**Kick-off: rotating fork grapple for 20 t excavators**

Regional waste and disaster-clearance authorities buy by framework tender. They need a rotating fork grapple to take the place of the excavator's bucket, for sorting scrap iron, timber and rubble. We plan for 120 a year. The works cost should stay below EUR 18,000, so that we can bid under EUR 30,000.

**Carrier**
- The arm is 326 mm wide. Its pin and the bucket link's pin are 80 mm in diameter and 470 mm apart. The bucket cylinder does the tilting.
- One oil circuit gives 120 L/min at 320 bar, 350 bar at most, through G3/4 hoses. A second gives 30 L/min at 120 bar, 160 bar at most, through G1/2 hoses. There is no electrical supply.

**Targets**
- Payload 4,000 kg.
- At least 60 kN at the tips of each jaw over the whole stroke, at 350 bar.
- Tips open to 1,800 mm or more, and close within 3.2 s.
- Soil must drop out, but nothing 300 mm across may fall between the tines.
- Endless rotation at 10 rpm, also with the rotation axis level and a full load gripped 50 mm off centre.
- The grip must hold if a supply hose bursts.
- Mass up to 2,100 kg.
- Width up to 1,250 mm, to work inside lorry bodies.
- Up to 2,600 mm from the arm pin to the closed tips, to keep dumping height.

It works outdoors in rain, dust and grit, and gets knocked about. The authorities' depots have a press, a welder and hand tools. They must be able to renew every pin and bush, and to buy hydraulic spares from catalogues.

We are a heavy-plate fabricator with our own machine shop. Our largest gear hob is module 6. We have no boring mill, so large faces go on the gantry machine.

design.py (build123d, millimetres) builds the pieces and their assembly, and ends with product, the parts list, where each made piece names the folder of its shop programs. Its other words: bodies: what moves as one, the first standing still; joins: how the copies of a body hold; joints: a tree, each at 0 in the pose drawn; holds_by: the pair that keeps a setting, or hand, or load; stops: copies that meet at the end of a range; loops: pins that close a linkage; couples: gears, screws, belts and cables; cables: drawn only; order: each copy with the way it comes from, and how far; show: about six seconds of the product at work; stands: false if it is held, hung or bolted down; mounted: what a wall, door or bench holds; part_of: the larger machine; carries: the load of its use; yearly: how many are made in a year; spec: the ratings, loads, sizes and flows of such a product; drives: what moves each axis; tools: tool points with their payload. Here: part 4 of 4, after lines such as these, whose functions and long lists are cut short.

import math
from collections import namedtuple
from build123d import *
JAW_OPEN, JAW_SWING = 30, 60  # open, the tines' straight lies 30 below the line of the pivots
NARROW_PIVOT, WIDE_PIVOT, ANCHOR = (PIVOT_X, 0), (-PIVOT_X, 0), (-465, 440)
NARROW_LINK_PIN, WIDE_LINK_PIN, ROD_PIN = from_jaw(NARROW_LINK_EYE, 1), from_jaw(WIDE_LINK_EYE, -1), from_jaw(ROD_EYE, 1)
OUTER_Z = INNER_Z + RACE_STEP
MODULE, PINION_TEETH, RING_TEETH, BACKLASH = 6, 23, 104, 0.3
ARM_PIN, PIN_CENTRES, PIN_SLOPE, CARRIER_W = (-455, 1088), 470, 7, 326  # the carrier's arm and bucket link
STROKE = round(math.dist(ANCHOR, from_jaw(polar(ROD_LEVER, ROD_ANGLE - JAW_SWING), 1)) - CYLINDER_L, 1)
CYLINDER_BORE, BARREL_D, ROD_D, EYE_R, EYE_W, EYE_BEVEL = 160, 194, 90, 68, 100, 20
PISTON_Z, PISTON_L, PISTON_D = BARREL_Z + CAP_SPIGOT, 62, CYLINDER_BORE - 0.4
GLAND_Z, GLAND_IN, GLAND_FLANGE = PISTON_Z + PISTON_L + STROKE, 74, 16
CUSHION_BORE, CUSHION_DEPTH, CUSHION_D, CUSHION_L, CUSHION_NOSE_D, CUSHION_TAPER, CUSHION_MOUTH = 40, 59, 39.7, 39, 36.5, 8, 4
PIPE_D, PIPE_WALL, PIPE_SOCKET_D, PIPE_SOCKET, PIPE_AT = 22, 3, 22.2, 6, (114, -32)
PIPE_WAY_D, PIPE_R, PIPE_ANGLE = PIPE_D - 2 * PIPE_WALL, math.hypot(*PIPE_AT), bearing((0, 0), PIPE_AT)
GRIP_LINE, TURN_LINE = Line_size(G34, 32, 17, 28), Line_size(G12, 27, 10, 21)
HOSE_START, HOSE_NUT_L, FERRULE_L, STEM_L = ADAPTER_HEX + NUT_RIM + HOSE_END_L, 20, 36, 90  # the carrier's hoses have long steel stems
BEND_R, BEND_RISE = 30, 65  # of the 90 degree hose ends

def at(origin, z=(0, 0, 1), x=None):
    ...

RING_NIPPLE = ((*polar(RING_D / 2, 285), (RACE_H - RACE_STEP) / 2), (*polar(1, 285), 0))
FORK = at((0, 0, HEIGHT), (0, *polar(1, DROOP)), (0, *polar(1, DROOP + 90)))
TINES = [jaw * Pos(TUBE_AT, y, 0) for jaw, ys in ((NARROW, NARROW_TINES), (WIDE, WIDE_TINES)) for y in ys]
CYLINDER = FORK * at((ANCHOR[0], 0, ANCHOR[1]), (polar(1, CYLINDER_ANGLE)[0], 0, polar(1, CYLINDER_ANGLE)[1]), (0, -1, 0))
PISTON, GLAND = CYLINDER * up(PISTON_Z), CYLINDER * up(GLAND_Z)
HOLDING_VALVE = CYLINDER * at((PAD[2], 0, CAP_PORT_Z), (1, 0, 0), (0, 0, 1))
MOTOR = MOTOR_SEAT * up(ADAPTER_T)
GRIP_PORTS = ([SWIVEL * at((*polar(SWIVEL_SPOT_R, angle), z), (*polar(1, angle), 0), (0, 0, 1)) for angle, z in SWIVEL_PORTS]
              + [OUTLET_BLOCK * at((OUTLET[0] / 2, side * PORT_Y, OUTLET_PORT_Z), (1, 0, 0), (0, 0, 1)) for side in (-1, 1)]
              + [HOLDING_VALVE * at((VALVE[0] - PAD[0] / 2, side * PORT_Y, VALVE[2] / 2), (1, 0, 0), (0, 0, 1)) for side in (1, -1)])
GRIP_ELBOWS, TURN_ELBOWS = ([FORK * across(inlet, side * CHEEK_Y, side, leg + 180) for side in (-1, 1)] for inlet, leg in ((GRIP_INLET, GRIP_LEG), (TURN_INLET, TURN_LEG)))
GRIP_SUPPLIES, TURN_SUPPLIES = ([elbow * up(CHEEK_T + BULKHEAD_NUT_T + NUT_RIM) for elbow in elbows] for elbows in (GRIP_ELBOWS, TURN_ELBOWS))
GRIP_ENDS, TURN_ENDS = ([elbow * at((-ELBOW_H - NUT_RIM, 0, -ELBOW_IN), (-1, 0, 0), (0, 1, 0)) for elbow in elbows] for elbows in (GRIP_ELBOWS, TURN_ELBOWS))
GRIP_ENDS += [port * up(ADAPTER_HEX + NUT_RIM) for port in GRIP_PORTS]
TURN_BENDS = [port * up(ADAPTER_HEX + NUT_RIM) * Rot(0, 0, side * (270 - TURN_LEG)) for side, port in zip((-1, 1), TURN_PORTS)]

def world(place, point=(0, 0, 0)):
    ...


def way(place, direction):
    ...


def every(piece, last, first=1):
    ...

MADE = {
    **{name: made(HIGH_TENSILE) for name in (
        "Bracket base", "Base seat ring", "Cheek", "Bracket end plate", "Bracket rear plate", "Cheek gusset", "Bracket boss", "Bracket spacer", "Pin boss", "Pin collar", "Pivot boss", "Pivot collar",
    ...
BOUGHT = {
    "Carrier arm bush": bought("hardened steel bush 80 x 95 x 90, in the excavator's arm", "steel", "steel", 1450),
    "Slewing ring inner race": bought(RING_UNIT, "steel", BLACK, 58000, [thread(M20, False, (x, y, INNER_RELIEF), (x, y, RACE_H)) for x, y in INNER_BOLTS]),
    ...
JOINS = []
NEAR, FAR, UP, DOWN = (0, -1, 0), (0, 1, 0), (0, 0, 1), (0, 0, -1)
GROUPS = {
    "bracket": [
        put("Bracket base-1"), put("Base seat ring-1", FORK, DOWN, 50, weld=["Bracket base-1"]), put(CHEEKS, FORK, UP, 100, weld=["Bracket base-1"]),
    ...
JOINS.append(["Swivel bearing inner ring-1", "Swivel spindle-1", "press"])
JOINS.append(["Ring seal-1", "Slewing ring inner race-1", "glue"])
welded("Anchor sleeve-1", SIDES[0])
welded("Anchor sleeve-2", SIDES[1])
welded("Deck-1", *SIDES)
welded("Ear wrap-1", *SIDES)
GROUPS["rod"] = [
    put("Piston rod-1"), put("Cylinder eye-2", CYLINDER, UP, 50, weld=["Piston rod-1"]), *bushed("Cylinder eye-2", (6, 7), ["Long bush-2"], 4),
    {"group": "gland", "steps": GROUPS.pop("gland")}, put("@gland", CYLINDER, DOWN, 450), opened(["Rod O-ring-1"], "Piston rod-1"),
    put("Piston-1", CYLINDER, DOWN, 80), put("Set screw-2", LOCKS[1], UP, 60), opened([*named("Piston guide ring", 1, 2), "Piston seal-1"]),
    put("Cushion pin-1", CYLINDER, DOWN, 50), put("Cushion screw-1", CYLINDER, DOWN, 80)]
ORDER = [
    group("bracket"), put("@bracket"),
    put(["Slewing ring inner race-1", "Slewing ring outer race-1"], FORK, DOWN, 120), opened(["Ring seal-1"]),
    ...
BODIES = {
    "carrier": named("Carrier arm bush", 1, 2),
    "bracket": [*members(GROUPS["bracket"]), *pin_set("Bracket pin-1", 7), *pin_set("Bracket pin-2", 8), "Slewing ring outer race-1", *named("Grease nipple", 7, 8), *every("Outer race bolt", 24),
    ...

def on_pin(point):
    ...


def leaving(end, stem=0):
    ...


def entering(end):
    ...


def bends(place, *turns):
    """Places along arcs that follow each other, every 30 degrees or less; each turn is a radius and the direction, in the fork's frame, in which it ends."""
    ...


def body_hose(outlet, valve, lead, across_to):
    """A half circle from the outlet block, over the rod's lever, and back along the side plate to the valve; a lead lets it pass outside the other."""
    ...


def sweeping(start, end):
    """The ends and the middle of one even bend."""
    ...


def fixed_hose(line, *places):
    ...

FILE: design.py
# Supplies, all from the carrier; the fork has no wires, boards or sensors.
#   Grip: 320 bar (350 at most), 120 L/min. Grip elbows > hoses > swivel > outlet block > hoses > holding valve > cylinder cap, and by the pipe to the rod side.
#     Closing fills the cap side, 5.6 L in 2.8 s. Opening fills the rod side in 1.9 s, and the 200 L/min holding valve meters the cap side's return of 176 L/min.
#     Hose: DN19 compact spiral, ISO 18752, 350 bar, 28 outside, least bend radius 120; laid at 130 or more.
#   Turn: 120 bar (160 at most), 30 L/min. Turn elbows > hoses > shock valve > slewing motor.
#     Hose: DN12 compact braid, ISO 11237 R17, 210 bar, 21 outside, least bend radius 90; laid at 130 or more.
#   The carrier's four hoses are drawn only as far as its arm
#   Stop: the cab's lock lever centres the carrier's valves, and the holding valve keeps the grip. The shock valve brakes the turn, and lets the fork give way above 7 kN m to spare the gear and the arm.
HOSE_RETURN_Y, HOSE_RETURN_Z, HOSE_LEAD, SUPPLY_BEND_R = -195, (330, 395), 60, 130
HOSES = [
    *[fixed_hose(line, leaving(end, STEM_L), *bends(leaving(end, STEM_L), (SUPPLY_BEND_R, (-1, 0, 0.4)), (SUPPLY_BEND_R, (-0.7, -side * 0.7, 0.7))))
      for line, ends in ((GRIP_LINE, GRIP_SUPPLIES), (TURN_LINE, TURN_SUPPLIES)) for side, end in zip((-1, 1), ends)],
    *[fixed_hose(GRIP_LINE, *sweeping(leaving(GRIP_ENDS[k]), entering(GRIP_ENDS[k + 2]))) for k in (0, 1)],
    *[fixed_hose(TURN_LINE, leaving(end), bend * at((BEND_R + FERRULE_L, 0, BEND_RISE), (-1, 0, 0))) for end, bend in zip(TURN_ENDS, TURN_BENDS)],
    body_hose(GRIP_ENDS[4], GRIP_ENDS[7], 0, HOSE_RETURN_Z[0]),
    body_hose(GRIP_ENDS[5], GRIP_ENDS[6], HOSE_LEAD, HOSE_RETURN_Z[1]),
]
PAYLOAD, POCKET_DEPTH, RATED_BAR, PEAK_BAR = 4000, 650, 320, 350
TIP_FORCE, TIP_REACH = 60000, 1220  # newtons at each jaw's tips over the whole stroke, at the peak pressure and with the pins' friction (70,000 at best), so far from its pivot
EFFICIENCY = 0.95  # of the cylinder's seals, and of the ring and its gear
GRIP_PUSH = EFFICIENCY * math.pi * CYLINDER_BORE ** 2 / 40  # newtons for each bar
GEAR_RATIO = RING_TEETH / PINION_TEETH

product = {
    "name": "Excavator rotating fork grapple",
    "yearly": 120,
    "part_of": "20 t excavator",
    "stands": False,
    "mounted": BODIES["carrier"],
    "pieces": {**{name: {"folder": name.lower().replace(" ", "_"), **entry} for name, entry in MADE.items()}, **BOUGHT},
    "bodies": BODIES,
    "joins": JOINS,

    "joints": [
        {"name": "tilt", "type": "hinge", "on": "carrier", "moves": "bracket", **on_pin(ARM_PIN), "range": [-20, 150], "holds_by": "load"},  # the carrier's bucket link, on the second pin, moves it, holds it and ends its range
        {"name": "rotation", "type": "hinge", "on": "bracket", "moves": "body", "at": world(FORK, (0, 0, OUTER_Z + RING_NIPPLE[0][2])), "axis": way(FORK, UP)},
        {"name": "motor", "type": "hinge", "on": "bracket", "moves": "pinion", "at": world(MOTOR), "axis": way(FORK, UP)},
        {"name": "narrow jaw", "type": "hinge", "on": "body", "moves": "narrow jaw", **on_pin(NARROW_PIVOT)},
        {"name": "wide jaw", "type": "hinge", "on": "body", "moves": "wide jaw", **on_pin(WIDE_PIVOT)},
        {"name": "link", "type": "hinge", "on": "narrow jaw", "moves": "link", **on_pin(NARROW_LINK_PIN)},
        {"name": "anchor", "type": "hinge", "on": "body", "moves": "barrel", **on_pin(ANCHOR)},
        {"name": "grip", "type": "slide", "on": "barrel", "moves": "rod", "at": world(GLAND), "axis": way(CYLINDER, UP), "range": [0, STROKE]},
    ],
    "loops": [{"between": ["rod", "narrow jaw"], **on_pin(ROD_PIN)}, {"between": ["link", "wide jaw"], **on_pin(WIDE_LINK_PIN)}],
    "couples": [{"follows": "motor", "drive": "rotation", "ratio": GEAR_RATIO, "between": ["Pinion-1", "Slewing ring inner race-1"]}],
    "stops": [{"joint": "grip", "at": 0, "between": ["Piston-1", "Cylinder cap-1"]}, {"joint": "grip", "at": STROKE, "between": ["Piston-1", "Gland-1"]}],
    "drives": [
        {"joint": "rotation", "by": ["Slewing motor-1", "Slewing motor shaft-1"], "rated": round(1020 * GEAR_RATIO * EFFICIENCY, -1), "peak": round(1360 * GEAR_RATIO * EFFICIENCY, -1), "speed": 60},
        {"joint": "grip", "by": ["Cylinder barrel-1", "Piston rod-1"], "rated": round(RATED_BAR * GRIP_PUSH, -3), "peak": round(PEAK_BAR * GRIP_PUSH, -3), "speed": 100, "brake": True},  # closing; it opens at 145. The brake is the holding valve
    ],
    "tools": [{"on": "Side plate-1", "at": world(FORK, (0, 0, -POCKET_DEPTH)), "payload_kg": PAYLOAD}],
    "cables": HOSES,
    "order": ORDER,
    "show": [
        {"move": {"tilt": -20}, "seconds": 0.6},
        {"move": {"rotation": 90}, "seconds": 1},
        {"move": {"tilt": 3}, "seconds": 0.6},
        {"move": {"grip": STROKE}, "seconds": 1.4},
        {"move": {"tilt": -20, "rotation": 360}, "seconds": 2},
        {"move": {"tilt": 0, "grip": 0}, "seconds": 1.2},
    ],
    "carries": [{"on": every("Wear strip", len(TINES)), "newtons": round(9.81 * PAYLOAD)}],
    "spec": {
        "grams": 1650000,
        "use": "vehicle, outdoor",
        "work": [{"drive": "grip", "by": "fluid", "out": jaw, "travel": JAW_SWING, "newtons": TIP_FORCE * TIP_REACH, "rated": round(PEAK_BAR * GRIP_PUSH, -3)} for jaw in ("narrow jaw", "wide jaw")],
        "loads": [{"in": copy, "bar": PEAK_BAR} for copy in ("Cylinder barrel-1", "Cylinder pipe-1", "Swivel housing-1")],
        "flows": [
            *[{"of": "hydraulic oil", "bar": PEAK_BAR, "in": world(GRIP_PORTS[k], (0, 0, -5)), "out": world(GRIP_PORTS[k + 2], (0, 0, -5)), "bore": PIPE_WAY_D} for k in (0, 1)],
            {"of": "hydraulic oil", "bar": PEAK_BAR, "in": world(HOLDING_VALVE, (0, 0, -5)), "out": world(CYLINDER, (0, 0, PISTON_Z - CUSHION_DEPTH + 1.5)), "bore": PIPE_WAY_D},
            {"of": "hydraulic oil", "bar": PEAK_BAR, "in": world(HOLDING_VALVE, (0, -PIPE_AT[1], -5)), "out": world(CYLINDER, (0, 60, GLAND_Z - 100)), "bore": PIPE_WAY_D},
        ],
    },
}
